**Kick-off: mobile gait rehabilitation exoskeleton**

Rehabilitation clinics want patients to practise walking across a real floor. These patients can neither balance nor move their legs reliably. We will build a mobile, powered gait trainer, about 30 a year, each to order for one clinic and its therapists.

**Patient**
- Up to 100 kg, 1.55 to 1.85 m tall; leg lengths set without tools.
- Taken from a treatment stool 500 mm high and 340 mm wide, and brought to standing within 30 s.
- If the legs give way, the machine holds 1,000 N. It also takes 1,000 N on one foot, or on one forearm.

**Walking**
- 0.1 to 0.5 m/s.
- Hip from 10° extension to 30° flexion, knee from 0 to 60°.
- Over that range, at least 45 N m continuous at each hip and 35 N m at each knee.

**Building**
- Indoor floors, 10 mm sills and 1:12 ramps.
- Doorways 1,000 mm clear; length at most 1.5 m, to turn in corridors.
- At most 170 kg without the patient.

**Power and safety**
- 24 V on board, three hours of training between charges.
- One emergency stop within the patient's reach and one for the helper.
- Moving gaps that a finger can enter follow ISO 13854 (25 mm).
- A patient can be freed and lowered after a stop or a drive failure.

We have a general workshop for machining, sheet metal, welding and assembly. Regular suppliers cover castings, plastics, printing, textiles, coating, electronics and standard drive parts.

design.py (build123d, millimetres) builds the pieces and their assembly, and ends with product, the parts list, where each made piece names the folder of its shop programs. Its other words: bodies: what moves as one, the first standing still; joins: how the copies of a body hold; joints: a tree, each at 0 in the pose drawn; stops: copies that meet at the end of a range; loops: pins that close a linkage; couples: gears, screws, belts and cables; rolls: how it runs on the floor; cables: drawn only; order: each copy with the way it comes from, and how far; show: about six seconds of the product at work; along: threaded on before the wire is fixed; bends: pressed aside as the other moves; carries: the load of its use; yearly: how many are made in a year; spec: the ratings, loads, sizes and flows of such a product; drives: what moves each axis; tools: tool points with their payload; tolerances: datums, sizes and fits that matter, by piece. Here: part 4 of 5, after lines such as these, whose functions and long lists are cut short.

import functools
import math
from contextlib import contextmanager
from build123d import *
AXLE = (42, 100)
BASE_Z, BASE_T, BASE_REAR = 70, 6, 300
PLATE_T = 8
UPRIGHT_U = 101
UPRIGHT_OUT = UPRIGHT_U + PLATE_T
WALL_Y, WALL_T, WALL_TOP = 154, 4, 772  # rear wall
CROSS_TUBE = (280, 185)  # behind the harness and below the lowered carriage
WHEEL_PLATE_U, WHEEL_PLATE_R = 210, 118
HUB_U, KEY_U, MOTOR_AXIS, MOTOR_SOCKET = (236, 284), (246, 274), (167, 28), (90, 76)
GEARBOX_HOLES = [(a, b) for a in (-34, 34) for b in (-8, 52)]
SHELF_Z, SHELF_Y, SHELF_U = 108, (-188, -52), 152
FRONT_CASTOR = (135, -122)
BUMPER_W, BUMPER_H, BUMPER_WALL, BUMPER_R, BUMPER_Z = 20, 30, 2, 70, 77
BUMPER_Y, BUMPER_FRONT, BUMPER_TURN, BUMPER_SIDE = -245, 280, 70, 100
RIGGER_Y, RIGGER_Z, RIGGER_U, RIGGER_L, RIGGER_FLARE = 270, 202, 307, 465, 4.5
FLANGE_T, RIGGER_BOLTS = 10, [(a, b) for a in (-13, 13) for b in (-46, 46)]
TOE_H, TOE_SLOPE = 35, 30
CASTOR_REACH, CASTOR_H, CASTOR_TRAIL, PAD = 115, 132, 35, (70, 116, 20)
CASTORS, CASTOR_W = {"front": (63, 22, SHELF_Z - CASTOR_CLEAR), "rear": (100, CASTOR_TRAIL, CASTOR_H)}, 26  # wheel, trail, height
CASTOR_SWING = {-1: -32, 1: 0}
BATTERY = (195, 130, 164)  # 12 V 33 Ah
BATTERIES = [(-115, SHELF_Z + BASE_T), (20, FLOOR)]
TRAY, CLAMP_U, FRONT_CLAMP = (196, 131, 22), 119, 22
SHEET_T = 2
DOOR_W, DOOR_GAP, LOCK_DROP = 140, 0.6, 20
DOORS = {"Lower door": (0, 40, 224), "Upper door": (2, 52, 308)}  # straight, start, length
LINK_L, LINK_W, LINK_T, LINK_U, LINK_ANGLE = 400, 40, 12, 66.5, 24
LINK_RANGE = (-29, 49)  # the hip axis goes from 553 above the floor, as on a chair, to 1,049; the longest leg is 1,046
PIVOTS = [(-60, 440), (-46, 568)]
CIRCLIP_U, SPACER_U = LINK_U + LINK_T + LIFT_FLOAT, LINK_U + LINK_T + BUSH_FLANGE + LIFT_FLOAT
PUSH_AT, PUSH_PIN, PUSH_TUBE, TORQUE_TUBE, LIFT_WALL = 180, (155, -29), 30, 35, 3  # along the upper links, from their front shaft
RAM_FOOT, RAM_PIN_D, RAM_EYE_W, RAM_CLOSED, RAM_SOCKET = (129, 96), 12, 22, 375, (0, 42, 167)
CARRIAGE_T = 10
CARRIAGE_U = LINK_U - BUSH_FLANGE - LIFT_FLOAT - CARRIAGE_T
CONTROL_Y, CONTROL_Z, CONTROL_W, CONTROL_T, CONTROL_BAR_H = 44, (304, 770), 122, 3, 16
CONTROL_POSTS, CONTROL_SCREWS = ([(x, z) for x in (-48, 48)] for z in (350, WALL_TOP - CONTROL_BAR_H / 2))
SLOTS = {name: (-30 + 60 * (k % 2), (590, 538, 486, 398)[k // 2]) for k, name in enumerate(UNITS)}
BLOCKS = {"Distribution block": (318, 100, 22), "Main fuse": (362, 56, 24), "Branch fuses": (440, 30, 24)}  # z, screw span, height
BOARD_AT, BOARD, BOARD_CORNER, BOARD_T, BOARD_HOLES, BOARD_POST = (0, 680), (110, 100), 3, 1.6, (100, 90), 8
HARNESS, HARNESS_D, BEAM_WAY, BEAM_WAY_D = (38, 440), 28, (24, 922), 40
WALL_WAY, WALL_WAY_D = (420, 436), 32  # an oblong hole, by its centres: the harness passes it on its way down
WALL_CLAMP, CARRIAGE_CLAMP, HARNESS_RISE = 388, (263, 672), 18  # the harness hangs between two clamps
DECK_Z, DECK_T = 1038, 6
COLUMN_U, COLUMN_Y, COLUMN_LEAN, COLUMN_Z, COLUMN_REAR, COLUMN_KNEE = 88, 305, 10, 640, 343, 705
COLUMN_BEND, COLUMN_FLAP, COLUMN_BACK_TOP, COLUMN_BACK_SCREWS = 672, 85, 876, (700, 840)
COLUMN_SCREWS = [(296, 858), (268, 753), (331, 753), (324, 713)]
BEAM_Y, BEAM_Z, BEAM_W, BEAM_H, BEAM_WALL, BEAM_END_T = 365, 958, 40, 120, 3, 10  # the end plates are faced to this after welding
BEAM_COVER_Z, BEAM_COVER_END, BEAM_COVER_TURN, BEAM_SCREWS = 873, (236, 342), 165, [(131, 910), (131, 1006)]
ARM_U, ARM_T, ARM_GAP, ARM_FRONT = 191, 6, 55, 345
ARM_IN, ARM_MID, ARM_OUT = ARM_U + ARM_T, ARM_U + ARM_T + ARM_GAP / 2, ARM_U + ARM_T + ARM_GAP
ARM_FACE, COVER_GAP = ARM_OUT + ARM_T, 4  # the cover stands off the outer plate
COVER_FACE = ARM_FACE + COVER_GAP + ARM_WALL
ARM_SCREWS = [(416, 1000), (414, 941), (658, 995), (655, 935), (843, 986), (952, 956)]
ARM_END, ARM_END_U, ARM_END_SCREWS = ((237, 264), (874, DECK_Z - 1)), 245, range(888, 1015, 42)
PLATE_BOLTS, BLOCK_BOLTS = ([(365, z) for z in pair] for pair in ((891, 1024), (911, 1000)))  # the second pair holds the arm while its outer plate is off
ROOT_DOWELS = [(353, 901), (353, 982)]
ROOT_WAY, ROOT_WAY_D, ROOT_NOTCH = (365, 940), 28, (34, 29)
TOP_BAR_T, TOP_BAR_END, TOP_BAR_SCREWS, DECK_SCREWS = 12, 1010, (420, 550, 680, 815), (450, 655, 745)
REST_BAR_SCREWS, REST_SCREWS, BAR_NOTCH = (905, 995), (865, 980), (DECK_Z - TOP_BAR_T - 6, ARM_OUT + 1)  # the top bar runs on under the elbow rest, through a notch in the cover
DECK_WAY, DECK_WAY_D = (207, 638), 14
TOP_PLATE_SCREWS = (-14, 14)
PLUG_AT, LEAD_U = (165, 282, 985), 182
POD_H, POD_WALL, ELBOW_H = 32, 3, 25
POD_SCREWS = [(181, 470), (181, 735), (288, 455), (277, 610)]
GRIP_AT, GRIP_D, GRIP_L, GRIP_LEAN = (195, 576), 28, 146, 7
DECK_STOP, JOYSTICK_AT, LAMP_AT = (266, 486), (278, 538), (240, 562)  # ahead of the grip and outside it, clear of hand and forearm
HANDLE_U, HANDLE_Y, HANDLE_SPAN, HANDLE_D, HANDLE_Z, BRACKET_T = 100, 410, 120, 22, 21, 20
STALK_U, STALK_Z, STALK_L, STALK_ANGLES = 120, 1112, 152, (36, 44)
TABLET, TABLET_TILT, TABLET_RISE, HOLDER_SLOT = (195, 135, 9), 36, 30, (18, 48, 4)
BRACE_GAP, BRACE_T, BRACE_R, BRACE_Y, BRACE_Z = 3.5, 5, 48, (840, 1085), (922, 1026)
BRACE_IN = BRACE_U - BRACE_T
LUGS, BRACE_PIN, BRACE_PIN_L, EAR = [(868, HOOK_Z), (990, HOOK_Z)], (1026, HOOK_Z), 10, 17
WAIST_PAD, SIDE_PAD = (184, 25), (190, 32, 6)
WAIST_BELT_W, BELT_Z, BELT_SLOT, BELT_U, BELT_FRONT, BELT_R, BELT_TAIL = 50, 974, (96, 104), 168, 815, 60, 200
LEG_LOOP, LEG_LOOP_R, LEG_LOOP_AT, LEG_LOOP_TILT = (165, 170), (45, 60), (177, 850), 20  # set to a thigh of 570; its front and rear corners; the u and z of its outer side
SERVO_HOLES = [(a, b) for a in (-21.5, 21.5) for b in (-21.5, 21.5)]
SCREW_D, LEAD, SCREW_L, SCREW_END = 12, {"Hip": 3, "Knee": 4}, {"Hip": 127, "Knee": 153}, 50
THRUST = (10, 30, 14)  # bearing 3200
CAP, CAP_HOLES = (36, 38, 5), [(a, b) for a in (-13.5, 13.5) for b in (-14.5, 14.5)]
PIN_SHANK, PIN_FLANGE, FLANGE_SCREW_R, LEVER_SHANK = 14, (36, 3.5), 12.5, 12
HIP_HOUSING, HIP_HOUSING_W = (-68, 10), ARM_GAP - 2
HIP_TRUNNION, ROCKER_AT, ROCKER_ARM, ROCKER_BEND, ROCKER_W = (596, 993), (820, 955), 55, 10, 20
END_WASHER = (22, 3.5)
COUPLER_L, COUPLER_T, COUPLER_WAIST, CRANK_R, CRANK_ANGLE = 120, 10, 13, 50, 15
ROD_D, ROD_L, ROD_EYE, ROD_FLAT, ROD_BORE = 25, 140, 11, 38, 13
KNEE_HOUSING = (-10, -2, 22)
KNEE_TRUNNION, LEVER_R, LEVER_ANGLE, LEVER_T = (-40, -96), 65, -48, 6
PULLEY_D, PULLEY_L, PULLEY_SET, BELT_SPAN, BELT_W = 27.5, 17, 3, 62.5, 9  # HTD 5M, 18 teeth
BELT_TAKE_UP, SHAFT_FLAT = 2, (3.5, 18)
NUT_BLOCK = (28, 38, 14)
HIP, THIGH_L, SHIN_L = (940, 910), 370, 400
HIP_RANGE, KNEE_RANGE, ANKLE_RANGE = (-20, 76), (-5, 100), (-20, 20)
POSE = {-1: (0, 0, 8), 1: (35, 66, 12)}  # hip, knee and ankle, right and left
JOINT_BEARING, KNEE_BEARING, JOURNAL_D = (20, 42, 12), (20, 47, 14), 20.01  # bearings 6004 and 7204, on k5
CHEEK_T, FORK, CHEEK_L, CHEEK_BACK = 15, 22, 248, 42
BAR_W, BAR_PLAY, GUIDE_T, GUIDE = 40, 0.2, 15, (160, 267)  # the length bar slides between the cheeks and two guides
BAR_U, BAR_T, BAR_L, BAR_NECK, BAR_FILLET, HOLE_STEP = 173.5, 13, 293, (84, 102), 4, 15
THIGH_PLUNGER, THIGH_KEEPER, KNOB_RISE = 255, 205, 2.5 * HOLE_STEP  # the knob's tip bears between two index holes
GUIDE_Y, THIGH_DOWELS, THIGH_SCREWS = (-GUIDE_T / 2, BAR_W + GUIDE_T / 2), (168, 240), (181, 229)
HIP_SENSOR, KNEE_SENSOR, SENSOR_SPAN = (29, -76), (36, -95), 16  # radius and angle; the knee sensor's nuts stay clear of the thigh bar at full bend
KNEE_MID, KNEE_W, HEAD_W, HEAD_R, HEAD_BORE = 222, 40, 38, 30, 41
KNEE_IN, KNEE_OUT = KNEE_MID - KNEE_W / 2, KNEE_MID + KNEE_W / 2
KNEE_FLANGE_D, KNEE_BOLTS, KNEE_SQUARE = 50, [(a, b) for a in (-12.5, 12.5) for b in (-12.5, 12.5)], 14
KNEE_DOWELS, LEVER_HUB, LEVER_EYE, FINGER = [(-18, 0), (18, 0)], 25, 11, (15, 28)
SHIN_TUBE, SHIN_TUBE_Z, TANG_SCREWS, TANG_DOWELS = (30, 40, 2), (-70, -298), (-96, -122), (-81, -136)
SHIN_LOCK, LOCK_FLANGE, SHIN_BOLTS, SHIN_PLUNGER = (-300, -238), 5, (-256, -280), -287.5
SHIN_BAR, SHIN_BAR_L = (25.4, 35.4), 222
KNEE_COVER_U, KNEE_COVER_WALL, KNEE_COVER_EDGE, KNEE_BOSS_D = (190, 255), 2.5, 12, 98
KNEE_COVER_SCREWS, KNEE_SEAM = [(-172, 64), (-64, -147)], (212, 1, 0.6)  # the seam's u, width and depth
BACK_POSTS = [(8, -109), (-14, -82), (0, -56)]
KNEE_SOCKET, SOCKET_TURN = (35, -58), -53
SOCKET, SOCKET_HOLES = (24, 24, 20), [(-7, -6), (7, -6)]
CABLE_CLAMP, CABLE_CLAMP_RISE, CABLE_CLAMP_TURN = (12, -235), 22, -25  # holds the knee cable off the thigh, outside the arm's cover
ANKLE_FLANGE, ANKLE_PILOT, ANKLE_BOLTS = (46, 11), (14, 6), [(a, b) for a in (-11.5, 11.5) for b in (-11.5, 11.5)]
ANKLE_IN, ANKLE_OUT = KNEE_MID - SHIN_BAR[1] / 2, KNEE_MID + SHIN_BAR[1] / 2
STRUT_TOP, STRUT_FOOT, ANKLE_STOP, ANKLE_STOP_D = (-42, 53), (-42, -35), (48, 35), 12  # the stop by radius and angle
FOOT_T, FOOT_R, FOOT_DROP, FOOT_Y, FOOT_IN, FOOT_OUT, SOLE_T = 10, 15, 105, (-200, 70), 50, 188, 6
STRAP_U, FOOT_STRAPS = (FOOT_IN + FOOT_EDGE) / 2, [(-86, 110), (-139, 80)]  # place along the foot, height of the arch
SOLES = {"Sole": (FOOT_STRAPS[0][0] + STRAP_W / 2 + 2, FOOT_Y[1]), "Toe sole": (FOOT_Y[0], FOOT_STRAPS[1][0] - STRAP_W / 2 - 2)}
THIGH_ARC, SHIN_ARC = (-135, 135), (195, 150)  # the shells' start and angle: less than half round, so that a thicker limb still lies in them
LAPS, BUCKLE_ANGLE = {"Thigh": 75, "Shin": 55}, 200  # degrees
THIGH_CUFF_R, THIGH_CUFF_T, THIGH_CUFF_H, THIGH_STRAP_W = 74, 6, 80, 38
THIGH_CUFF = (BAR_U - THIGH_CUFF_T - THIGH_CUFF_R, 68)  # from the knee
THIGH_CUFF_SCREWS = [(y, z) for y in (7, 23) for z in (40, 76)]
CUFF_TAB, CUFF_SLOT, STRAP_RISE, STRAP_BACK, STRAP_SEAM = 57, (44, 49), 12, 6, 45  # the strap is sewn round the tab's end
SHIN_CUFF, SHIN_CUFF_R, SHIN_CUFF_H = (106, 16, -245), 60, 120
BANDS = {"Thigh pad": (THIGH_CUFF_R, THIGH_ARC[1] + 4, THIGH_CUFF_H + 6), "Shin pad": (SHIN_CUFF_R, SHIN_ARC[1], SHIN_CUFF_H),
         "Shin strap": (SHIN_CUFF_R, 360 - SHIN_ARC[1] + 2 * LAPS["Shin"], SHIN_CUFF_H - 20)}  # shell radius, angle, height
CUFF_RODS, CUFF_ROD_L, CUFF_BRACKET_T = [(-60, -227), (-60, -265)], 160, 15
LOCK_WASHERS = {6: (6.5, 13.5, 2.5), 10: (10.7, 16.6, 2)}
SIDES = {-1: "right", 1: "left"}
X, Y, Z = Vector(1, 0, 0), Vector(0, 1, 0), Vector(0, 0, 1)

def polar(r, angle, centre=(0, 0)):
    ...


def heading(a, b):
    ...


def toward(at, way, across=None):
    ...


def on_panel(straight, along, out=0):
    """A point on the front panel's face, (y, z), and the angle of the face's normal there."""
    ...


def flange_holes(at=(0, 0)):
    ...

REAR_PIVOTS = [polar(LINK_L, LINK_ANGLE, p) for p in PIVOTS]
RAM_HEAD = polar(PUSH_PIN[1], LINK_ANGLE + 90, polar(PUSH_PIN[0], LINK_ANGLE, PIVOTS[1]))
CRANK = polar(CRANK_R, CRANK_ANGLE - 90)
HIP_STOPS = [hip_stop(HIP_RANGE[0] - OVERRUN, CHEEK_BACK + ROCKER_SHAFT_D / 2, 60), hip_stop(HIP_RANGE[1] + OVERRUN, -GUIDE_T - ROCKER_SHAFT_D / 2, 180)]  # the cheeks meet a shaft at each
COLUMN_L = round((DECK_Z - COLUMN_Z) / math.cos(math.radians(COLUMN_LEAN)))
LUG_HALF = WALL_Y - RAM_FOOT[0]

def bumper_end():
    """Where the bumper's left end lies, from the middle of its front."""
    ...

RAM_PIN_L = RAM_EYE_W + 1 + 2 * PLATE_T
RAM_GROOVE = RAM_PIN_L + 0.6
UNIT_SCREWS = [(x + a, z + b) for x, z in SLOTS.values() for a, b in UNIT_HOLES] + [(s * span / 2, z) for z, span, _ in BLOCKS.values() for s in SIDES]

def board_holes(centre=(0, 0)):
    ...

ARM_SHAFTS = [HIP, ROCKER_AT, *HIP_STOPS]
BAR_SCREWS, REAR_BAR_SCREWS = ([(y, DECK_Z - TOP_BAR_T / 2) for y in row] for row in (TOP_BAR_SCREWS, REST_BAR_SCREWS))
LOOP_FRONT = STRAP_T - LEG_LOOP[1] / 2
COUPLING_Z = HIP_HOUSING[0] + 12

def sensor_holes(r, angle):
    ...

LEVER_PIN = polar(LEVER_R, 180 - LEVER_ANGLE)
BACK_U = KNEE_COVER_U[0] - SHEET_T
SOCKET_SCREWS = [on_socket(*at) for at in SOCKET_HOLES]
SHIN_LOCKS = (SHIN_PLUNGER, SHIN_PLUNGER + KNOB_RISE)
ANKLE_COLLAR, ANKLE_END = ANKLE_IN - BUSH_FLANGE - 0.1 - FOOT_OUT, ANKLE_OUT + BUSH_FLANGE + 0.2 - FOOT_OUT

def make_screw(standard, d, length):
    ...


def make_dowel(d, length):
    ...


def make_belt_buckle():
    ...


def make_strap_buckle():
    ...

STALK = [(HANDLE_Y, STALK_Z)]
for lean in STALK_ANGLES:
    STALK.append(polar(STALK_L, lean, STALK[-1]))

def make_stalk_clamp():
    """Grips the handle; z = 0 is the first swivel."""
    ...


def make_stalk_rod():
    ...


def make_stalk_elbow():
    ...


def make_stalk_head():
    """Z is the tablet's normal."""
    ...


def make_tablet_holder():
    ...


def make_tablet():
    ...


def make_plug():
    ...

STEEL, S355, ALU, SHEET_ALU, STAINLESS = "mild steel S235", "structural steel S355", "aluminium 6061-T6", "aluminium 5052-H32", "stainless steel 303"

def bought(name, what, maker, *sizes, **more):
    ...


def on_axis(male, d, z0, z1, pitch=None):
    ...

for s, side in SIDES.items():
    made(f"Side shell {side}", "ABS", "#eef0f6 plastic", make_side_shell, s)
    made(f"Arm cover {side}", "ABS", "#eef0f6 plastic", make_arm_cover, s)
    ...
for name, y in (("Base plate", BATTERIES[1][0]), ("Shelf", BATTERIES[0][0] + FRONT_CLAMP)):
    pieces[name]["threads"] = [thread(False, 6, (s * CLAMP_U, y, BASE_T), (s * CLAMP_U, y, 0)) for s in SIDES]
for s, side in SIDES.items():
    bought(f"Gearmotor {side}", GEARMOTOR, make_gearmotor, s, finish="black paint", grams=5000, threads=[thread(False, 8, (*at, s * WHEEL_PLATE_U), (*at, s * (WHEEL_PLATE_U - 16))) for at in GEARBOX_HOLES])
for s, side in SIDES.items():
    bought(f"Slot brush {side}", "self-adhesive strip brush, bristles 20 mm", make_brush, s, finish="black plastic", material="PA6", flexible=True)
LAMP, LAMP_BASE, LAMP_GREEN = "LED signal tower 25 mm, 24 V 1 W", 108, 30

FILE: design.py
bought("Leg buckle", "aluminium quick-release buckle with length adjuster for 50 mm webbing, 9 kN", make_belt_buckle, finish="aluminium", material=ALU, grams=75)
bought("Strap buckle", "ladder-lock buckle for 38 mm webbing", make_strap_buckle, finish="black plastic", material="PA6", grams=8)
MOUNT = "articulated tablet arm with bar clamp and holder"
bought("Stalk clamp", MOUNT, make_stalk_clamp, finish="black plastic", grams=120)
bought("Stalk rod", MOUNT, make_stalk_rod, finish="aluminium", material=ALU, grams=45)
bought("Stalk elbow", MOUNT, make_stalk_elbow, finish="black plastic", grams=60)
bought("Stalk head", MOUNT, make_stalk_head, finish="black plastic", grams=55, threads=[on_axis(False, 5, 12, 3)])
bought("Tablet holder", MOUNT, make_tablet_holder, finish="white plastic", grams=60)
bought("Tablet", "wireless tablet computer 8 inch, with its own battery", make_tablet, finish="#e4e0e6 plastic", grams=350)
bought("Accessory plug", "round plug for the helper's remote, 4 poles", make_plug, finish="black plastic", grams=10)

# ================================================================ places, joins and order of assembly
places, bodies, joins, order, joints, loops, couples, stops, drives, wheels = {}, {"chassis": []}, [], [], [], [], [], [], [], []
stack, YZ, XZ, FLIP = [order], Plane.YZ.location, Plane.XZ.location, Rot(0, 180, 0)
SCREW_NAMES = {"ISO4762": "Cap screw M", "ISO7380": "Button screw M", "ISO10642": "Countersunk screw M", "ISO4026": "Set screw M", "TAPPING": "Tapping screw "}
CAP_HEAD, BUTTON, SUNK, SET, TAPPING = SCREW_NAMES


def numbers(v):
    return [round(c, 4) for c in v]


def point(frame, *p):
    return numbers((frame * Pos(*p)).position)


def way_of(frame, v=Z):
    return Vector(point(frame, *v)) - frame.position


def place(name, at, body):
    places.setdefault(name, []).append(at)
    copy = f"{name}-{len(places[name])}"
    bodies.setdefault(body, []).append(copy)
    return copy


def step(copies, way=None, travel=60, **more):
    stack[-1].append({"put": list(copies), **({"from": numbers(Vector(way).normalized()), "travel": travel} if way is not None else {}), **more})


def put(name, at, body, way=None, travel=60, to=(), by="weld", **more):
    """Places one copy, as a step of the order, joined to others."""
    copy = place(name, at, body)
    step([copy], way, travel, **more)
    joins.extend([copy, other, by] for other in to)
    return copy


@contextmanager
def group(name, way=None, travel=100, **more):
    """What is built on the bench first, and then goes in as one."""
    stack.append([])
    yield
    order.append({"group": name, "steps": stack.pop()})
    step([f"@{name}"], way, travel, **more)


def screws(standard, d, length, frames, body):
    """Screws whose heads lie along each frame's Z. Each that goes into metal gets medium thread-locker, as do the ball nuts' noses."""
    size = f"{d}x{length}"
    name = bought(SCREW_NAMES[standard] + size, f"{standard} {'M' * (standard != TAPPING)}{size}", make_screw, standard, d, length)
    runs = {}
    for at in frames:
        runs.setdefault(tuple(numbers(way_of(at))), []).append(place(name, at, body))
    for way, copies in runs.items():
        step(copies, way, length + 2)
    return [c for copies in runs.values() for c in copies]


def locked_screws(standard, d, length, frames, body):
    """Screws on wedge-lock washers, in joints whose load turns round at each step."""
    step([place(f"Lock washer M{d}", at, body) for at in frames], way_of(frames[0]), 10)
    screws(standard, d, length, [at * Pos(0, 0, LOCK_WASHERS[d][2]) for at in frames], body)


def dowel(d, length, at, body, into):
    """Pressed in from the side that its Z points to."""
    name = bought(f"Dowel {d}x{length}", f"ISO2338 {d}x{length}", make_dowel, d, length)
    return put(name, at, body, way_of(at), length + 20, into, "press")


def link_pin(length, at, body, into):
    """A bush runs on it."""
    name = bought(f"Link pin {length}", f"hardened dowel pin ISO 8734, 10 m6 x {length}", make_dowel, 10, length, finish="steel", material="bearing steel 100Cr6")
    return put(name, at, body, way_of(at), length + 20, into, "press")


def trunnion_pin(at, body):
    """From the plate's outer face, which at's Z points into."""
    put("Trunnion pin", at, body, -way_of(at), 15)
    screws(SUNK, 4, 8, [at * Pos(*p, -PIN_FLANGE[1]) * FLIP for p in flange_holes()], body)


def lever_pin(at, body, lever):
    return put("Lever pin", at, body, way_of(at), 10, [lever], "press")


def end_screws(frames, body, length=16):
    """Countersunk screws on end washers, which draw spigots into a plate."""
    step([place("Shaft end washer", at, body) for at in frames], way_of(frames[0]), 10)
    screws(SUNK, 5, length, [at * Pos(0, 0, END_WASHER[1]) for at in frames], body)


def length_lock(plunger, knob, gap, body):
    """The plunger indexes a length bar and the knob clamps it; both frames lie on the lock's inner face, gap from the bar."""
    put("Index plunger", plunger, body, way_of(plunger), 30)
    put("Knob insert", knob, body, way_of(knob), 20)
    put("Star knob", knob * Pos(0, 0, -gap), body, way_of(knob), 25)


def bush(name, at, body, into, back=False):
    return put(name, at, body, way_of(at) * (-1 if back else 1), 25, [into], "press")


def bearing(kind, at, inner, outer, way, travel=40):
    rings = place(f"{kind} inner ring", at, inner), place(f"{kind} outer ring", at, outer)
    step(rings, way, travel)
    return rings


def flat(s, u, t, frame=Location()):
    """The place of an upright plate between u and u + t, on side s."""
    return frame * Pos(u if s > 0 else -u - t, 0, 0) * YZ


def out(s, u, at, frame=Location(), inward=False):
    """A frame at u on side s, whose Z points outward, or inward."""
    sign = -s if inward else s
    return frame * toward((s * u, *at), sign * X, sign * Y)


def link(x, a, b):
    """A frame at a whose X points to b."""
    return Pos(x, *a) * YZ * Rot(0, 0, heading(a, b))


def along(x, a, b):
    """A frame at a whose Z points to b; its Y lies across the robot."""
    return toward((x, *a), (0, *polar(1, heading(a, b))), (0, *polar(1, heading(a, b) + 90)))


def hinge(name, on, moves, at, axis=X, **more):
    joints.append({"name": name, "type": "hinge", "on": on, "moves": moves, "at": numbers(at), "axis": numbers(axis), **more})


def slide(name, on, moves, frame, **more):
    joints.append({"name": name, "type": "slide", "on": on, "moves": moves, "at": numbers(frame.position), "axis": numbers(way_of(frame)), **more})


def loop(a, b, at):
    loops.append({"between": [a, b], "at": numbers(at), "axis": [1, 0, 0]})


def operator(name, at, body, wall):
    """A panel part from the front, and its nut from behind."""
    copy = place(name, at, body)
    extras = {"Deck stop": [("Stop mushroom", 24)], "Side stop": [("Stop mushroom", 4)], "Signal lamp": [("Lamp green lens", LAMP_BASE), ("Lamp white lens", LAMP_BASE + LAMP_GREEN)]}
    step([copy] + [place(n, at * Pos(0, 0, z), body) for n, z in extras.get(name, [])], way_of(at), 45)
    put("Panel nut", at * Pos(0, 0, -wall) * FLIP, body, -way_of(at), 35)


def castor(kind, side, at, way, travel):
    d, trail, h = CASTORS[kind]
    fork, wheel, axle = f"{side} {kind} fork", f"{side} {kind} castor", at * Pos(0, -trail, d / 2 - h)
    copies = [place(f"Castor stem {kind}", at, "chassis"), place(f"Castor fork {kind}", at, fork), place(f"Castor wheel {kind}", axle * Rot(0, 90, 0), wheel)]
    if kind == "rear":
        copies += [place(name, at * Pos(x, 0, 0), fork) for name, x in (("Lock pedal", -10), ("Brake pedal", 10))]
    step(copies, way, travel)
    hinge(f"{side} {kind} swivel", "chassis", fork, point(at, 0, 0, -15), Z)
    hinge(wheel, fork, wheel, axle.position, way_of(at, X))
    wheels.extend([[wheel, copies[2]]] * (kind == "rear"))


# ---------------------------------------------------------------- chassis: MIG welded in a jig, then coated
base = put("Base plate", Pos(0, 0, BASE_Z), "chassis")
uprights = [put("Upright", flat(s, UPRIGHT_U, PLATE_T), "chassis", Z, 20, [base]) for s in SIDES]
shelf = put("Shelf", Pos(0, 0, SHELF_Z), "chassis", X, 400, uprights)
rib, lugs = put("Cross rib", Pos(0, RAM_FOOT[0] - LUG_HALF, 0) * XZ, "chassis", Z, 720, uprights + [base]), []
for s in SIDES:
    put("Wheel plate", flat(s, WHEEL_PLATE_U, PLATE_T, Pos(0, *AXLE)), "chassis", Z, 20, [base])
    lugs.append(put("Ram lug", flat(s, RAM_EYE_W / 2 + 0.5, PLATE_T, Pos(0, *RAM_FOOT)), "chassis", Z, 720, [base, rib]))
for (y, z), carrier in zip(BATTERIES, (shelf, base)):
    put("Battery tray", Pos(0, y, z), "chassis", Z, 720, [carrier])
put("Control bar", Location(), "chassis", Z, 30, uprights)
rear_wall = put("Rear wall", Location(), "chassis", Y, 240, uprights + lugs + [base])
put("Cross tube", Pos(0, *CROSS_TUBE) * YZ, "chassis", Y, 60, uprights)
bumper = put("Bumper", Pos(0, BUMPER_Y, BUMPER_Z), "chassis", -Y, 140, [base])

# ---------------------------------------------------------------- wheels and outriggers
for s, side in SIDES.items():
    way = Vector(s * math.cos(math.radians(BUMPER_TURN)), math.sin(math.radians(BUMPER_TURN)))
    put("Bumper plug", toward((s * bumper_end()[0], BUMPER_Y + bumper_end()[1], BUMPER_Z), way, way.cross(Z)), "chassis", way, 12, [bumper], "press")  # ribs grip the tube's bore
    at = Pos(s * FRONT_CASTOR[0], FRONT_CASTOR[1], SHELF_Z)
    castor("front", side, at * Rot(0, 0, 180), -Z, 150)
    put("Nut M12", at * Pos(0, 0, BASE_T), "chassis", Z, 25)
    wheel, axle = f"{side} wheel", out(s, 0, AXLE)
    motor = place(f"Gearmotor {side}", Pos(0, *AXLE) * YZ, "chassis"), place("Wheel shaft", axle, wheel)
    step(motor, Z, 720)
    screws(CAP_HEAD, 8, 20, [out(s, WHEEL_PLATE_U + PLATE_T, (AXLE[0] + a, AXLE[1] + b)) for a, b in GEARBOX_HOLES], "chassis")
    put("Wheel key", axle, wheel, Z, 10)
    tyre = place("Tyre", axle, wheel)
    step([place("Hub", axle, wheel), tyre], s * X, 90)
    put("Washer M12", axle * Pos(0, 0, HUB_U[1]), wheel, s * X, 35)
    put("Nut M12", axle * Pos(0, 0, HUB_U[1] + 2.5), wheel, s * X, 35)
    hinge(wheel, "chassis", wheel, (s * (WHEEL_PLATE_U + 5), *AXLE))
    wheels.append([wheel, tyre])
    drives.append({"joint": wheel, "by": list(motor), "rated": 16, "peak": 45, "speed": 600, "brake": True})
    end = Pos(s * RIGGER_U, RIGGER_Y, 0) * Rot(0, 0, -s * RIGGER_FLARE) * Pos(0, RIGGER_L, 0)
    pad = end * Pos(0, CASTOR_REACH, CASTOR_H)
    with group(f"{side} outrigger", Y, 80):
        flange = put("Outrigger flange", flat(s, UPRIGHT_OUT, FLANGE_T, Pos(0, RIGGER_Y, RIGGER_Z)), "chassis")
        tube = put("Outrigger", Pos(s * (UPRIGHT_OUT + FLANGE_T), RIGGER_Y, RIGGER_Z) * (FLIP if s < 0 else Location()), "chassis", s * X, 10, [flange])
        toe = put("Outrigger toe", end * Pos(0, 0, RIGGER_Z) * Rot(0, 0, 90) * Rot(0, TOE_SLOPE, 0), "chassis", Y, 10, [tube])
        put("Castor pad", pad, "chassis", -Z, 10, [toe])
    locked_screws(CAP_HEAD, 10, 20, [out(s, UPRIGHT_U, (RIGGER_Y + a, RIGGER_Z + b), inward=True) for a, b in RIGGER_BOLTS], "chassis")
    castor("rear", side, Pos(pad.position) * Rot(0, 0, CASTOR_SWING[s]), -Z, 25)
for (y, z), shift in zip(BATTERIES, (FRONT_CLAMP, 0)):
    step([place("Tie rod", Pos(s * CLAMP_U, y + shift, z - BASE_T + 190), "chassis") for s in SIDES], Z, 200)

# ---------------------------------------------------------------- lift
LINK_WAY = Vector(0, *polar(1, LINK_ANGLE))
brushes, bends = [put(f"Slot brush {side}", Location(), "chassis", -Y, 10, [rear_wall], "glue") for side in SIDES.values()], []
ram_frame, ram_length = along(0, RAM_FOOT, RAM_HEAD), math.dist(RAM_FOOT, RAM_HEAD)
ram = place("Lift actuator", ram_frame, "lift actuator"), place("Lift rod", ram_frame * Pos(0, 0, ram_length), "lift rod")
OVER_TRAYS = [[0, 0, 70], [0, -420, 0]]
step(ram, path=OVER_TRAYS)


def ram_pin(at, body, *further):
    frame = out(-1, RAM_PIN_L / 2, at)
    put("Ram pin", frame, body, path=[[-52, 0, 0], *further])
    put("Clip", frame * Pos(0, 0, -RAM_GROOVE - 1.12) * Rot(0, 0, 180), body, -Y, 15)


ram_pin(RAM_FOOT, "chassis", *OVER_TRAYS)
for body, front, rear in zip(("lower links", "upper links"), PIVOTS, REAR_PIVOTS):
    with group(body, -LINK_WAY, 520):
        tube = put("Torque tube", link(0, front, rear), body)
        links = [put("Lift link", link(LINK_U if s > 0 else -LINK_U - LINK_T, front, rear), body, s * X, 10, [tube]) for s in SIDES]
        bends += map(list, zip(brushes, links))
        if body == "upper links":
            push = put("Push tube", link(0, front, rear) * Pos(PUSH_AT, 0, 0), body, way_of(link(0, front, rear), Y), 50, links)
            for s in SIDES:
                put("Push lug", link(RAM_EYE_W / 2 + 0.5 if s > 0 else -RAM_EYE_W / 2 - 0.5 - PLATE_T, front, rear) * Pos(*PUSH_PIN), body, -way_of(link(0, front, rear), X + Y), 10, [push])
        for s, plate in zip(SIDES, links):
            bush("Lift bush", out(s, LINK_U + LINK_T, front, inward=True), body, plate, True)
            bush("Lift bush", out(s, LINK_U, rear), body, plate, True)
    step([place("Lift spacer", out(s, SPACER_U, front), "chassis") for s in SIDES], -Y, 160)
    put("Front shaft", out(1, 0, front), "chassis", X, 230)
    for s in SIDES:
        put("Shaft washer", out(s, UPRIGHT_OUT, front), "chassis", s * X, 10)
    screws(BUTTON, 8, 16, [out(s, UPRIGHT_OUT + 3, front) for s in SIDES], "chassis")
ram_pin(RAM_HEAD, "upper links", numbers(LINK_WAY * -300))
with group("carriage", Y, 200):
    beam = put("Cross beam", Pos(0, BEAM_Y, BEAM_Z), "carriage")
    for s in SIDES:
        put("Carriage plate", flat(s, CARRIAGE_U, CARRIAGE_T), "carriage", -Y, 60, [beam])
        put("Beam end", flat(s, ARM_U - BEAM_END_T, BEAM_END_T), "carriage", s * X, 10, [beam])
for rear in REAR_PIVOTS:
    shaft = put("Rear shaft", out(1, 0, rear), "carriage", X, 170)
    for s in SIDES:
        put("Circlip", out(s, CIRCLIP_U + 0.07, rear), "carriage", s * X, 8, [shaft], "snap")
LIFT = [a - LINK_ANGLE for a in LINK_RANGE]
hinge("lift", "chassis", "upper links", (0, *PIVOTS[1]), range=LIFT)
hinge("carriage", "upper links", "carriage", (0, *REAR_PIVOTS[1]))
hinge("lower links", "chassis", "lower links", (0, *PIVOTS[0]))
loop("carriage", "lower links", (0, *REAR_PIVOTS[0]))
hinge("lift actuator", "chassis", "lift actuator", (0, *RAM_FOOT))
slide("lift rod", "lift actuator", "lift rod", ram_frame * Pos(0, 0, RAM_CLOSED - 40))
loop("lift rod", "upper links", (0, *RAM_HEAD))
# 9 kN on a lever of 106 to 157 mm. The lift has no brake: its screw locks itself
drives.append({"joint": "lift", "by": list(ram), "rated": 950, "peak": 950, "speed": 3.6, "brake": True})

# ---------------------------------------------------------------- controller
CONTROL = Pos(0, CONTROL_Y, 0) * XZ
step([place("Control post", Pos(x, WALL_Y, z) * XZ, "chassis") for x, z in CONTROL_POSTS], -Y, 20)
screws(BUTTON, 5, 12, [toward((x, WALL_Y + WALL_T, z), Y) for x, z in CONTROL_POSTS], "chassis")
for s in SIDES:
    put("Wall grommet", toward((s * HARNESS[0], WALL_Y + WALL_T, sum(WALL_WAY) / 2), -Y, Z), "chassis", Y, 10, [rear_wall], "press")
    put("Harness clamp", toward((s * HARNESS[0], WALL_Y + WALL_T, WALL_CLAMP), Y, Z), "chassis", Y, 10)
    put("Harness clamp", toward((s * CARRIAGE_U, *CARRIAGE_CLAMP), -s * X, (0, *polar(1, 90 - COLUMN_LEAN))), "carriage", -s * X, 10)
    put("Beam cable bush", toward((s * BEAM_WAY[0], BEAM_Y - BEAM_W / 2, BEAM_WAY[1]), Y), "carriage", -Y, 10, [beam], "press")  # cable bushes hold by barbs
with group("controller", path=[[0, -6, 0], [0, 0, 490]]):
    plate = put("Control plate", CONTROL * Pos(0, 0, -CONTROL_T), "chassis")
    for s in SIDES:
        put("Cable bush", toward((s * HARNESS[0], CONTROL_Y, HARNESS[1]), Y), "chassis", -Y, 10, [plate], "press")
    units = [("Contactor" if name == "contactor" else "Servo driver", at) for name, at in SLOTS.items()] + [(name, (0, z)) for name, (z, _, _) in BLOCKS.items()]
    step([place(name, CONTROL * Pos(*at), "chassis") for name, at in units], -Y, 10)
    screws(CAP_HEAD, 3, 6, [CONTROL * Pos(*at, 3) for at in UNIT_SCREWS], "chassis")
    step([place("Board standoff", CONTROL * Pos(*at), "chassis") for at in board_holes(BOARD_AT)], -Y, 10)
    put("Control board", CONTROL * Pos(*BOARD_AT, BOARD_POST), "chassis", -Y, 10)
    screws(CAP_HEAD, 3, 6, [CONTROL * Pos(*at, BOARD_POST + BOARD_T) for at in board_holes(BOARD_AT)], "chassis")
screws(BUTTON, 5, 12, [CONTROL * Pos(*at) for at in CONTROL_POSTS + CONTROL_SCREWS], "chassis")

# ---------------------------------------------------------------- batteries: they go in and out at the front, over the front tray's rim
for (y, z), shift in ((BATTERIES[1], 0), (BATTERIES[0], FRONT_CLAMP)):
    put("Battery", Pos(0, y, z + SHEET_T), "chassis", path=[[0, 0, BATTERIES[0][1] + TRAY[2] + 1 - z - SHEET_T], [0, -340, 0]])
    top = Pos(0, y + shift, z + SHEET_T + BATTERY[2])
    put("Battery clamp", top, "chassis", path=[[0, 0, 20], [300, 0, 0]])
    step([place("Nut M6", top * Pos(s * CLAMP_U, 0, PLATE_T), "chassis") for s in SIDES], Z, 15)


# ---------------------------------------------------------------- legs
def screw_drive(kind, frame, top, body, turning):
    """Housing, thrust bearing, ball screw and trunnion bushes, which hip and knee share; top is the bearing's upper face."""
    way, half = way_of(frame), (HIP_HOUSING_W if kind == "Hip" else CAP[1]) / 2
    housing = put(f"{kind} housing", frame, body)
    for e in SIDES:
        bush("Trunnion bush", frame * toward((0, e * half, 0), -e * Y), body, housing, True)
    with group(f"{turning} with bearing", way, 70):
        screw = put(f"{kind} ball screw", frame * Pos(0, 0, top), turning)
        inner, _ = bearing("Thrust", frame * Pos(0, 0, top - THRUST[2]), turning, body, -way, 45)
        joins.append([inner, screw, "press"])
        put("Locknut", frame * Pos(0, 0, top - THRUST[2]) * FLIP, turning, -way, 45)
    put("Bearing cap", frame * Pos(0, 0, top), body, way, SCREW_L[kind] + 5)
    screws(CAP_HEAD, 4, 12, [frame * Pos(*at, top + CAP[2]) for at in CAP_HOLES], body)
    hinge(turning, body, turning, point(frame, 0, 0, top - THRUST[2] / 2), way)
    return screw


def servo(at, body, turning, length):
    motor = place("Servo", at, body), place("Servo rotor", at, turning)
    step(motor, -way_of(at), 35)
    screws(CAP_HEAD, 4, length, [at * Pos(*p, -5) * FLIP for p in SERVO_HOLES], body)
    return motor


def sensor(frame, facing, where, body):
    at = frame * Rot(0, 0, where[1]) * Pos(where[0], 0, 0) * Rot(90 - 90 * facing, 0, 0)
    put("Angle sensor", at, body, way_of(at), 10)
    screws(BUTTON, 3, 8, [at * Pos(0, e * SENSOR_SPAN / 2, 3.5) for e in SIDES], body)


def leg_frames(s):
    """Thigh, shin and foot, each about its upper joint."""
    hip, knee, ankle = POSE[s]
    thigh = Pos(0, *HIP) * Rot(-hip, 0, 0)
    shin = thigh * Pos(0, 0, -THIGH_L) * Rot(knee, 0, 0)
    return thigh, shin, shin * Pos(0, 0, -SHIN_L) * Rot(-ankle, 0, 0)


def build_foot(s, side, S, F):
    shin, foot, strut, strut_rod = f"{side} shin", f"{side} foot", f"{side} strut", f"{side} strut rod"
    A, way = S * Pos(0, 0, -SHIN_L), s * X
    bar = put("Shin bar", A * Pos(s * KNEE_MID, 0, 0) * YZ, shin)
    for u, inward in ((ANKLE_IN, False), (ANKLE_OUT, True)):
        bush("Ankle bush", out(s, u, (0, 0), A, inward), shin, bar, True)
    stop = put("Ankle stop", out(s, FOOT_OUT - FOOT_T, polar(*ANKLE_STOP), A), shin, -way, 30, [bar], "press")
    with group(foot, -way, 70):
        tread = put(f"Foot plate {side}", F, foot)
        put("Ankle pin", out(s, FOOT_OUT, (0, 0), F), foot, way, 10)
        screws(SUNK, 6, 20, [out(s, FOOT_OUT - FOOT_T, at, F, True) for at in ANKLE_BOLTS], foot)
        for name, (y, _) in zip(("Instep strap", "Toe strap"), FOOT_STRAPS):
            put(name, F * Pos(s * STRAP_U, y, -FOOT_DROP) * Rot(0, 0, 90 - 90 * s) * XZ, foot, to=[tread], by="glue", in_place="wound")
        for name in SOLES:
            put(name, F * (Pos(0, 0, -FOOT_DROP - SOLE_T) if s > 0 else Pos(0, 0, -FOOT_DROP) * FLIP), foot, -way_of(F), 10, [tread], "glue")
    put("Shaft washer", out(s, FOOT_OUT + ANKLE_END, (0, 0), F), foot, way, 10)
    screws(BUTTON, 8, 16, [out(s, FOOT_OUT + ANKLE_END + 3, (0, 0), F)], foot)
    top, low, u = point(A, 0, *STRUT_TOP)[1:], point(F, 0, *STRUT_FOOT)[1:], (FOOT_OUT + ANKLE_IN) / 2
    case_at, rod_at = along(s * u, top, low) * Rot(0, 0, 90 - 90 * s), along(s * u, low, top) * Rot(0, 0, 90 + 90 * s)
    pair = place("Ankle strut", case_at, strut), place("Ankle strut rod", rod_at, strut_rod)
    step(pair, way_of(A, -Y), 60)
    put("Shoulder screw", out(s, ANKLE_IN, top, inward=True), shin, -way, 22)
    put("Shoulder screw", out(s, FOOT_OUT, low), foot, way, 22)
    ends = [POSE[s][2] - a for a in ANKLE_RANGE[::-1]]
    hinge(f"{side} ankle", shin, foot, point(A, s * KNEE_MID, 0, 0), range=ends, holds_by=list(pair))
    stops.extend({"joint": f"{side} ankle", "at": a, "between": [stop, tread]} for a in ends)
    hinge(strut, shin, strut, (s * (u + 2), *top))
    slide(strut_rod, strut, strut_rod, case_at * Pos(0, 0, 50))
    loop(strut_rod, foot, (s * (u - 2), *low))

def build_shin(s, side, T, S, F):
    thigh, shin, drive, turning, rotor, nut = (f"{side} {n}" for n in ("thigh", "shin", "knee drive", "knee screw", "knee rotor", "knee nut"))
    K, way, middle = T * Pos(0, 0, -THIGH_L), s * X, s * KNEE_MID
    trunnion, pin = point(S, 0, *KNEE_TRUNNION)[1:], point(K, 0, *LEVER_PIN)[1:]
    D = along(middle, trunnion, pin) * Rot(0, 0, 180)
    N, up = D * Pos(0, 0, math.dist(trunnion, pin)), way_of(D)
    head = put("Shin head", out(s, KNEE_MID, (0, 0), S), shin)
    far, near = (bearing("Knee", out(s, KNEE_MID, (0, 0), S, inward), thigh, shin, -way) for inward in (False, True))  # back to back, so that they bear 42 apart
    put("Bore circlip", out(s, KNEE_MID - KNEE_BEARING[2], (0, 0), S, True), shin, -way, 8, [head], "snap")
    upright = S * Pos(middle, 0, 0) * Rot(0, 0, 90)
    put("Shin tube", upright, shin, -way_of(S), 85)
    with group(drive, way_of(S, -Y), 80):
        screw = screw_drive("Knee", D, KNEE_HOUSING[2], drive, turning)
        motor = servo(D * Pos(-BELT_SPAN, 0, KNEE_HOUSING[1]) * Rot(180, 0, 0), drive, rotor, 20)
        step([place("Flange nut", D * Pos(a - BELT_SPAN, b, KNEE_HOUSING[0]) * FLIP, drive) for a, b in SERVO_HOLES], -up, 12)
        ends = D * Pos(0, 0, KNEE_HOUSING[2] - SCREW_END)
        seats = {turning: ends, rotor: ends * Pos(-BELT_SPAN, 0, 0) * Rot(0, 0, 180)}
        pulleys = [put("Pulley", seats[turning], turning, -up, 22)]
        belt = put("Belt", ends * Pos(0, 0, 7), drive, -up, 25)  # with the motor slid in; it is then slid out, and its nuts are tightened
        pulleys.append(put("Motor pulley", seats[rotor], rotor, -up, 22))
        for body, at in seats.items():
            screws(SET, 4, 5, [at * toward((0, SHAFT_FLAT[0] + 5, PULLEY_SET), Y)], body)
        put("Nut block", N, nut, up, 150)
        ball_nut = put("Knee ball nut", N * Pos(0, 0, NUT_BLOCK[2] / 2) * FLIP, nut, up, 150)
    for u, inward in ((KNEE_IN - LEVER_T, True), (KNEE_OUT + LEVER_T, False)):
        put("Knee cheek", flat(s, u if inward else KNEE_OUT, LEVER_T, S), shin, -way if inward else way, 20)
        screws(BUTTON, 6, 20, [out(s, u, (0, z), S, inward) for z in TANG_SCREWS], shin)
        trunnion_pin(out(s, u, KNEE_TRUNNION, S, not inward), shin)
    for z in TANG_DOWELS:
        dowel(6, 50, out(s, KNEE_MID - 25, (0, z), S), shin, [head])
    with group(f"{side} knee shaft", -way, 70):
        shaft = put("Knee shaft", out(s, BAR_U + BAR_T, (0, 0), K), thigh)
        put("Knee magnet ring", out(s, KNEE_IN - LEVER_T - 5, (0, 0), K), thigh, way, 60, [shaft], "glue")
        lever = put("Inner lever", flat(s, KNEE_IN - LEVER_T, LEVER_T, K), thigh, way, 60)
        lever_pin(out(s, KNEE_IN, LEVER_PIN, K), thigh, lever)
        for at in KNEE_DOWELS:
            dowel(6, 24, out(s, KNEE_IN, at, K, True), thigh, [shaft, lever])
        put("Knee collar", out(s, KNEE_IN, (0, 0), K), thigh, way, 60)
    put("Knee collar", out(s, KNEE_MID + KNEE_BEARING[2], (0, 0), K), thigh, way, 15)
    joins.extend([ring[0], shaft, "press"] for ring in (far, near))
    with group(f"{side} outer lever", way, 20):
        lever = put("Outer lever", flat(s, KNEE_OUT, LEVER_T, K), thigh)
        lever_pin(out(s, KNEE_OUT, LEVER_PIN, K, True), thigh, lever)
    put("Lever washer", out(s, KNEE_OUT + LEVER_T, (0, 0), K), thigh, way, 10)
    screws(BUTTON, 6, 12, [out(s, KNEE_OUT + LEVER_T + 2, (0, 0), K)], thigh)
    step([place("Back spacer", out(s, KNEE_COVER_U[0], at, S), shin) for at in BACK_POSTS], -way, 10)
    with group(f"{side} knee back", -way, 20):
        back = put("Knee back", flat(s, BACK_U, SHEET_T, S), shin)
        for at in KNEE_COVER_SCREWS + sensor_holes(*KNEE_SENSOR):
            put("Clinch nut", out(s, BACK_U, at, S, True), shin, -way, 10, [back], "press")
        sensor(S * Pos(s * KNEE_COVER_U[0], 0, 0) * YZ, s, KNEE_SENSOR, shin)
        put("Knee socket", flat(s, KNEE_COVER_U[0], SOCKET[2], S) * Pos(*KNEE_SOCKET) * Rot(0, 0, SOCKET_TURN), shin, way, 10)
        screws(BUTTON, 3, 8, [out(s, BACK_U, at, S, True) for at in SOCKET_SCREWS], shin)
    screws(BUTTON, 4, 12, [out(s, BACK_U, at, S, True) for at in BACK_POSTS], shin)
    put(f"Thigh bar {side}", K * Pos(s * BAR_U, 0, 0) * YZ, thigh, -way, 15)
    locked_screws(BUTTON, 6, 30, [out(s, BAR_U, at, K, True) for at in KNEE_BOLTS], thigh)
    put(f"Knee cover {side}", S * YZ, shin, way, 80)
    screws(CAP_HEAD, 3, 12, [out(s, KNEE_COVER_U[0] + 8, at, S) for at in KNEE_COVER_SCREWS], shin)
    with group(f"{side} lower leg", -way_of(S), 130):
        build_foot(s, side, S, F)
    put("Shin lock", upright, shin, way_of(S, Y), 35)
    with group(f"{side} shin cuff", -way, 20):
        bracket = put("Cuff bracket", flat(s, KNEE_IN - LOCK_FLANGE - CUFF_BRACKET_T, CUFF_BRACKET_T, S), shin)
        for at in CUFF_RODS:
            put("Cuff rod", out(s, KNEE_IN - LOCK_FLANGE, at, S, True), shin, -way, 20, [bracket], "press")
        C = S * Pos(s * SHIN_CUFF[0], *SHIN_CUFF[1:])
        shell = put("Shin cuff", C, shin, -way, 90)
        front = S * toward((s * SHIN_CUFF[0], *CUFF_RODS[0]), -Y)
        put("Insert", front * Pos(0, 0, 14), shin, way_of(front), 12, [shell], "press")  # set in hot, and held by its knurl
        put("Thumb screw", front * Pos(0, 0, 15.98), shin, way_of(front), 15)
        put("Shin pad", C * Rot(0, 0, SHIN_ARC[0]), shin, way_of(C), 130, [shell], "glue")
        put("Shin strap", C * Rot(0, 0, sum(SHIN_ARC) - LAPS["Shin"]), shin, to=[shell], by="glue", in_place="tied")  # the straps close and open by hook-and-loop tape on the shells
    step([place("Lock screw", out(s, KNEE_IN - LOCK_FLANGE, (0, z), S), shin) for z in SHIN_BOLTS], way, 65)
    length_lock(*[S * toward((middle, SHIN_TUBE[0] / 2, z), Y) for z in SHIN_LOCKS], (SHIN_TUBE[0] - SHIN_BAR[0]) / 2, shin)
    C = K * Pos(s * THIGH_CUFF[0], 0, THIGH_CUFF[1])
    shell = put(f"Thigh cuff {side}", C, thigh, -way, 15)
    screws(SUNK, 5, 16, [out(s, BAR_U - THIGH_CUFF_T, at, K, True) for at in THIGH_CUFF_SCREWS], thigh)
    turned = Location() if s > 0 else FLIP
    put("Thigh pad", C * turned * Rot(0, 0, -BANDS["Thigh pad"][1]), thigh, way_of(C), 130, [shell], "glue")
    strap = put("Thigh strap", C * Pos(0, 0, STRAP_RISE) * turned, thigh, to=[shell], by="glue", in_place="threaded")
    put("Strap buckle", C * Pos(0, 0, STRAP_RISE) * Rot(0, 0, 90 + s * (BUCKLE_ANGLE - 90)), thigh, way_of(C), 50, [strap], "sew")
    hinge(f"{side} knee", thigh, shin, point(K, middle, 0, 0), range=[a - POSE[s][1] for a in KNEE_RANGE])
    hinge(drive, shin, drive, D.position)
    hinge(rotor, drive, rotor, point(D, -BELT_SPAN, 0, 10), up)
    slide(nut, drive, nut, N * Pos(0, 0, 15))
    loop(nut, thigh, N.position)
    couples.append({"follows": turning, "drive": nut, "ratio": -360 / LEAD["Knee"], "between": [screw, ball_nut], "unit": True})
    couples.append({"follows": rotor, "drive": turning, "between": pulleys[::-1], "belt": belt})
    drives.append({"joint": f"{side} knee", "by": list(motor), "rated": 42, "peak": 110, "speed": 175, "brake": True})  # 905 N on a lever of 46 to 65 mm in walking


def build_arm(s, side):
    thigh, drive, turning, push, rocker, coupler = (f"{side} {n}" for n in ("thigh", "hip drive", "hip screw", "hip rod", "rocker", "coupler"))
    (T, S, F), way, middle = leg_frames(s), s * X, s * ARM_MID
    crank = point(T, 0, *CRANK)[1:]
    span = math.dist(ROCKER_AT, crank)
    swing = heading(ROCKER_AT, crank) - math.degrees(math.acos((ROCKER_ARM ** 2 + span ** 2 - COUPLER_L ** 2) / (2 * ROCKER_ARM * span)))
    low, top = polar(ROCKER_ARM, swing, ROCKER_AT), polar(ROCKER_ARM, swing + 180 + ROCKER_BEND, ROCKER_AT)
    D = along(middle, HIP_TRUNNION, top)
    E, ahead = D * Pos(0, 0, math.dist(HIP_TRUNNION, top)), way_of(D)
    with group(f"{side} arm", way, 30):
        with group(f"{side} thigh"):
            shaft = put("Hip shaft", out(1, middle, HIP), "carriage")
            put("Hip magnet ring", out(s, ARM_MID - FORK / 2 + 1, HIP), "carriage", -way, 30, [shaft], "glue")
            cheeks = []
            for e, name in SIDES.items():
                face = T * Pos(middle + e * FORK / 2, 0, 0) * YZ
                with group(f"{side} thigh cheek {name}", e * X, 30):
                    cheeks.append(put(f"Thigh cheek {name}", face, thigh))
                    inner, outer = bearing("Bearing", face * Pos(0, 0, min(e * JOINT_BEARING[2], 0)), "carriage", thigh, -e * X, 20)
                    joins.extend([[outer, cheeks[-1], "press"], [inner, shaft, "press"]])
                    if e != s:
                        sensor(face, -e, HIP_SENSOR, thigh)
            for name, y in zip(("Thigh block", "Thigh lock"), GUIDE_Y):
                guide = put(name, T * Pos(middle, y, 0) * YZ, thigh, -way_of(T), 110)
                for r in THIGH_DOWELS:
                    dowel(6, 50, out(1, middle - 25, (y, -r), T), thigh, cheeks + [guide])
            screws(SUNK, 5, 25, [T * toward((middle + e * (FORK / 2 + CHEEK_T), y, -r), e * X) for e in SIDES for y in GUIDE_Y for r in THIGH_SCREWS], thigh)
            with group(coupler, (0, *polar(1, heading(crank, low))), 100):
                bar = put("Coupler", link(middle, low, crank), coupler)
                for at in (low, crank):
                    bush("Link bush", out(1, middle - COUPLER_T / 2, at), coupler, bar)
            link_pin(50, out(1, middle - 25, crank), thigh, cheeks)
        with group(rocker, (0, *polar(1, swing + 180)), 40):
            lever = put("Rocker", link(middle, ROCKER_AT, low), rocker)
            bush("Rocker bush", out(1, middle - ROCKER_W / 2, ROCKER_AT), rocker, lever)
        link_pin(ROCKER_W, out(1, middle - ROCKER_W / 2, low), rocker, [lever])
        with group(drive, -ahead, 40):
            screw = screw_drive("Hip", D, HIP_HOUSING[1], drive, turning)
            coupling = put("Coupling", D * Pos(0, 0, COUPLING_Z), turning, -ahead, 50, [screw], "clamp")
            motor = servo(D * Pos(0, 0, HIP_HOUSING[0]), drive, turning, 12)
            joins.append([coupling, motor[1], "clamp"])
            ball_nut = put("Hip ball nut", E * Pos(0, 0, -ROD_L), push, ahead, 150)
            with group(push, ahead, 150):
                tube = put("Push rod", E, push)
                bush("Link bush", E * toward((0, -COUPLER_T / 2, 0), Y), push, tube)
        link_pin(ROCKER_W, out(1, middle - ROCKER_W / 2, top), rocker, [lever])
        put("Rocker shaft", out(1, middle, ROCKER_AT), "carriage", way, 70)
        for e in SIDES:
            put("Rocker spacer", toward((middle + e * (ROCKER_W / 2 + 0.2), *ROCKER_AT), e * X), "carriage", e * X, 25)
        with group(f"{side} inner plate", -way, 20):
            inner = put("Inner plate", flat(s, ARM_U, ARM_T), "carriage")
            trunnion_pin(out(s, ARM_U, HIP_TRUNNION), "carriage")
            put("Arm cable bush", out(s, ARM_IN, ROOT_WAY, inward=True), "carriage", -way, 20, [inner], "press")
            root = put("Root block", Pos(middle, 0, 0) * YZ, "carriage", way, 10)
            for at in ROOT_DOWELS:
                dowel(6, 28, out(s, ARM_IN + 14, at, inward=True), "carriage", [root])
            put("Top bar", Pos(middle, 0, DECK_Z), "carriage", Z, 20)
            screws(BUTTON, 4, 14, [out(s, ARM_U, at, inward=True) for at in BAR_SCREWS + REAR_BAR_SCREWS], "carriage")
            step([place("Brace lug", out(s, ARM_U, at), "carriage") for at in LUGS], -way, 10)
            end_screws([out(s, ARM_IN, at) for at in LUGS], "carriage", 12)
        step([place("Rocker shaft", out(1, middle, at), "carriage") for at in HIP_STOPS], way, 70)
        end_screws([out(s, ARM_U, at, inward=True) for at in ARM_SHAFTS], "carriage")
    screws(SUNK, 8, 70, [out(s, ARM_OUT, at) for at in BLOCK_BOLTS], "carriage")
    outer = put(f"Outer plate {side}", Pos(s * ARM_OUT, 0, 0) * YZ, "carriage", way, 20)
    for points, d, length in ((PLATE_BOLTS, 8, 75), (BAR_SCREWS, 4, 14)):
        screws(SUNK, d, length, [out(s, ARM_FACE, at) for at in points], "carriage")
    end_screws([out(s, ARM_FACE, at) for at in ARM_SHAFTS], "carriage")
    trunnion_pin(out(s, ARM_FACE, HIP_TRUNNION, inward=True), "carriage")
    with group(f"{side} leg", -way_of(T), 200):
        build_shin(s, side, T, S, F)
    screws(SET, 6, 20, [T * toward((middle + e * (FORK / 2 + CHEEK_T), BAR_W / 2, -THIGH_KEEPER), e * X) for e in SIDES], thigh)
    length_lock(*[T * toward((middle, BAR_W, -r), Y) for r in (THIGH_PLUNGER, THIGH_PLUNGER - KNOB_RISE)], BAR_PLAY, thigh)
    put("Cable clamp", T * toward((middle + s * (FORK / 2 + CHEEK_T), *CABLE_CLAMP), way, (0, *polar(1, CABLE_CLAMP_TURN))), thigh, way, 10)
    for at in ARM_SCREWS:
        put("Cover spacer", out(s, ARM_FACE, at), "carriage", way, 10, [outer], "glue")
    put(f"Arm cover {side}", YZ, "carriage", way, 80)
    screws(BUTTON, 4, 12, [out(s, COVER_FACE, at) for at in ARM_SCREWS], "carriage")
    put("Arm end", Pos(0, ARM_FRONT - SHEET_T * (s < 0), 0) * Rot(0, 0, 90 - 90 * s) * XZ, "carriage", -Y, 10)
    screws(BUTTON, 3, 6, [toward((s * ARM_END_U, ARM_FRONT - SHEET_T, z), -Y) for z in ARM_END_SCREWS], "carriage")
    # a shaft stops the thigh one degree past each end. Full flexion is for sitting, with the knee right bent; with a straighter knee or a longer thigh the controller allows less, so that the foot clears the body and the knee cover the arm
    hinge(f"{side} hip", "carriage", thigh, (middle, *HIP), -X, range=[a - POSE[s][0] for a in HIP_RANGE])
    hinge(rocker, "carriage", rocker, (middle, *ROCKER_AT))
    hinge(coupler, rocker, coupler, (middle, *low))
    loop(coupler, thigh, (middle, *crank))
    hinge(drive, "carriage", drive, D.position)
    slide(push, drive, push, E * Pos(0, 0, -ROD_L - 10))
    loop(push, rocker, (middle, *top))
    couples.append({"follows": turning, "drive": push, "ratio": -360 / LEAD["Hip"], "between": [screw, ball_nut], "unit": True})
    drives.append({"joint": f"{side} hip", "by": list(motor), "rated": 50, "peak": 100, "speed": 165, "brake": True})  # 1,200 N on a lever of 42 to 51 mm in walking, and 32 in sitting; the driver limits the peak


for s, side in SIDES.items():
    build_arm(s, side)

# ---------------------------------------------------------------- column, beam and decks
COLUMN = toward((0, COLUMN_Y, DECK_Z), (0, *polar(1, -COLUMN_LEAN)), (0, *polar(1, 90 - COLUMN_LEAN)))
DECK = Pos(0, 0, DECK_Z + DECK_T)
with group("column back", Y, 100):
    back = put("Column back", Location(), "carriage")
    for s in SIDES:
        for at in COLUMN_SCREWS:
            put("Clinch nut M4", out(s, COLUMN_U - 2 * SHEET_T, at, inward=True), "carriage", -s * X, 10, [back], "press")
screws(BUTTON, 4, 8, [toward((s * (CARRIAGE_U + CARRIAGE_T / 2), COLUMN_REAR, z), Y) for s in SIDES for z in COLUMN_BACK_SCREWS], "carriage")
column = put("Column cover", COLUMN, "carriage", Z, 410)
screws(BUTTON, 4, 6, [out(s, COLUMN_U, at) for s in SIDES for at in COLUMN_SCREWS], "carriage")
put("Edge trim", COLUMN * Pos(-COLUMN_L, 0, 0), "carriage", -way_of(COLUMN, X), 12, [column], "clamp")
for s, side in SIDES.items():
    put(f"Beam cover {side}", Location(), "carriage", -Y, 80)
    screws(CAP_HEAD, 3, 8, [toward((s * u, BEAM_Y - BEAM_W / 2 - 5, z), -Y) for u, z in BEAM_SCREWS], "carriage")
    foot = DECK * Pos(s * GRIP_AT[0], GRIP_AT[1], 0)
    with group(f"{side} deck", Z, 10):
        deck = put(f"Deck plate {side}", Pos(0, 0, DECK_Z), "carriage")
        put("Grip", foot * Rot(GRIP_LEAN, 0, 0), "carriage", Z, 10)
        screws(SUNK, 8, 20, [foot * Pos(0, 0, -DECK_T) * FLIP], "carriage")
    screws(BUTTON, 5, 16, [DECK * Pos(s * ARM_MID, y, 0) for y in DECK_SCREWS], "carriage")
    screws(SUNK, 5, 16, [DECK * Pos(s * ARM_MID, y, 0) for y in REST_SCREWS], "carriage")
    put("Deck cable bush", DECK * Pos(s * DECK_WAY[0], DECK_WAY[1], 0) * FLIP, "carriage", Z, 20, [deck], "press")
    with group(f"{side} pod", (0, *polar(1, 90 + GRIP_LEAN)), GRIP_L + 5):
        put(f"Pod {side}", DECK, "carriage")
        for name, (u, y) in (("Deck stop", DECK_STOP), ("Joystick", JOYSTICK_AT)) if s < 0 else (("Signal lamp", LAMP_AT),):
            operator(name, DECK * Pos(s * u, y, POD_H), "carriage", POD_WALL)
    screws(TAPPING, 3.5, 16, [Pos(s * u, y, DECK_Z) * FLIP for u, y in POD_SCREWS], "carriage")
    put("Elbow pad", DECK if s > 0 else DECK * Pos(0, 0, ELBOW_H) * FLIP, "carriage", Z, 10, [deck], "glue")
with group("top plate", Z, 60):
    put("Top plate", Pos(0, 0, DECK_Z), "carriage")
    handles = []
    for s in SIDES:
        middle = DECK * Pos(s * HANDLE_U, HANDLE_Y, 0)
        ends = [middle * Rot(0, 0, turn) * Pos(HANDLE_SPAN / 2, 0, 0) for turn in (0, 180)]
        with group(f"{SIDES[s]} handle", Z, 10):
            handles.append(put("Handle", middle * Pos(0, 0, HANDLE_Z) * YZ, "carriage"))
            for at in ends:
                put("Handle bracket", at, "carriage", way_of(at, X), 10)
                screws(SUNK, 6, 30, [at * toward((BRACKET_T / 2, 0, HANDLE_Z), X)], "carriage")
    screws(BUTTON, 5, 16, [Pos(s * HANDLE_U + e * HANDLE_SPAN / 2, HANDLE_Y, DECK_Z) * FLIP for s in SIDES for e in SIDES], "carriage")
screws(BUTTON, 4, 14, [DECK * Pos(s * ARM_MID + u, ARM_FRONT + 7, 0) for s in SIDES for u in TOP_PLATE_SCREWS], "carriage")
SCREEN = Pos(-STALK_U, *STALK[2]) * Rot(TABLET_TILT - 90, 0, 0) * Rot(0, 0, 180)
clamp = place("Stalk clamp", Pos(-STALK_U, *STALK[0]), "carriage")
knuckles = [clamp, place("Stalk elbow", Pos(-STALK_U, *STALK[1]), "carriage"), place("Stalk head", SCREEN * Rot(0, 0, 180), "carriage")]
rods = [place("Stalk rod", along(-STALK_U, a, b), "carriage") for a, b in zip(STALK, STALK[1:])]
step(knuckles + rods, Z, 40)
joins += [[clamp, handles[0], "clamp"]] + [[bar, knuckle, "press"] for k, bar in enumerate(rods) for knuckle in knuckles[k:k + 2]]
holder = put("Tablet holder", SCREEN * Pos(0, TABLET_RISE, 12), "carriage", way_of(SCREEN), 10)
screws(SUNK, 5, 12, [SCREEN * Pos(0, 0, 17)], "carriage")
put("Tablet", SCREEN * Pos(0, TABLET_RISE, 17), "carriage", X, 140, [holder], "clamp")
with group("waist brace", Z, 150):  # it is strapped to the seated patient; the arms then rise under its hooks, and the two pins snap in
    shell = put("Waist brace", Location(), "carriage")
    put("Waist pad", Pos(0, BRACE_Y[1], sum(BRACE_Z) / 2) * XZ, "carriage", -Y, 20, [shell], "glue")
    for s in SIDES:
        put("Side pad", out(s, BRACE_IN, (HIP[0], BRACE_Z[1] - SIDE_PAD[1] / 2), inward=True), "carriage", -s * X, 10, [shell], "glue")
    belt = put("Waist belt", Pos(0, 0, BELT_Z), "carriage", to=[shell], by="glue", in_place="threaded")  # adhesive tape between the slots keeps it from creeping round
    put("Belt buckle", Pos(BELT_TAIL / 2 - 40, BELT_FRONT, BELT_Z), "carriage", Z, 60, [belt], "sew")
for s in SIDES:
    put("Brace pin", toward((s * ARM_U, *BRACE_PIN), s * X, Z), "carriage", s * X, 25)
    riser = put("Riser", Pos(0, HIP[0], 0) * Rot(0, 0, 90 - 90 * s) * XZ, "carriage", in_place="threaded")
    at = Pos(s * LEG_LOOP_AT[0], HIP[0], LEG_LOOP_AT[1]) * Rot(0, 90 - 90 * s - s * LEG_LOOP_TILT, 0)
    leg = put("Leg loop", at, "carriage", to=[riser], by="sew", in_place="threaded")
    put("Leg buckle", at * Pos(-LEG_LOOP[0] / 2 - 1, LOOP_FRONT, 0), "carriage", way_of(at), 60, [leg], "clamp")
put("Accessory plug", Pos(*PLUG_AT), "carriage", -Y, 20)

# ---------------------------------------------------------------- body covers
with group("front panel", (0, -1, 4), 200):
    panel = put("Front panel", Location(), "chassis")
    for name, (straight, start, length) in DOORS.items():
        at, normal = on_panel(straight, start + length / 2)
        face = toward((0, *at), (0, *polar(1, normal)), X)
        outward = way_of(face)
        for x, y in ((0, length / 2 + 4), (-45, -length / 2), (45, -length / 2)):  # spot welded stops
            put("Door tab", face * Pos(x, y, -2 * SHEET_T), "chassis", -outward, 10, [panel])
        door = put(name, face * Pos(0, 0, -SHEET_T), "chassis", outward, 10)
        put("Door tab", face * Pos(0, 4 - length / 2, -2 * SHEET_T), "chassis", -outward, 10, [door])
    for name, (straight, start, length) in DOORS.items():
        at, normal = on_panel(straight, start + length - LOCK_DROP)
        face = toward((0, *at), (0, *polar(1, normal)), X)
        put("Cam lock", face, "chassis", way_of(face), 20)
        put("Lock nut", face * Pos(0, 0, -SHEET_T) * FLIP, "chassis", -way_of(face), 20)
        put("Lock cam", face, "chassis", -way_of(face), 20)
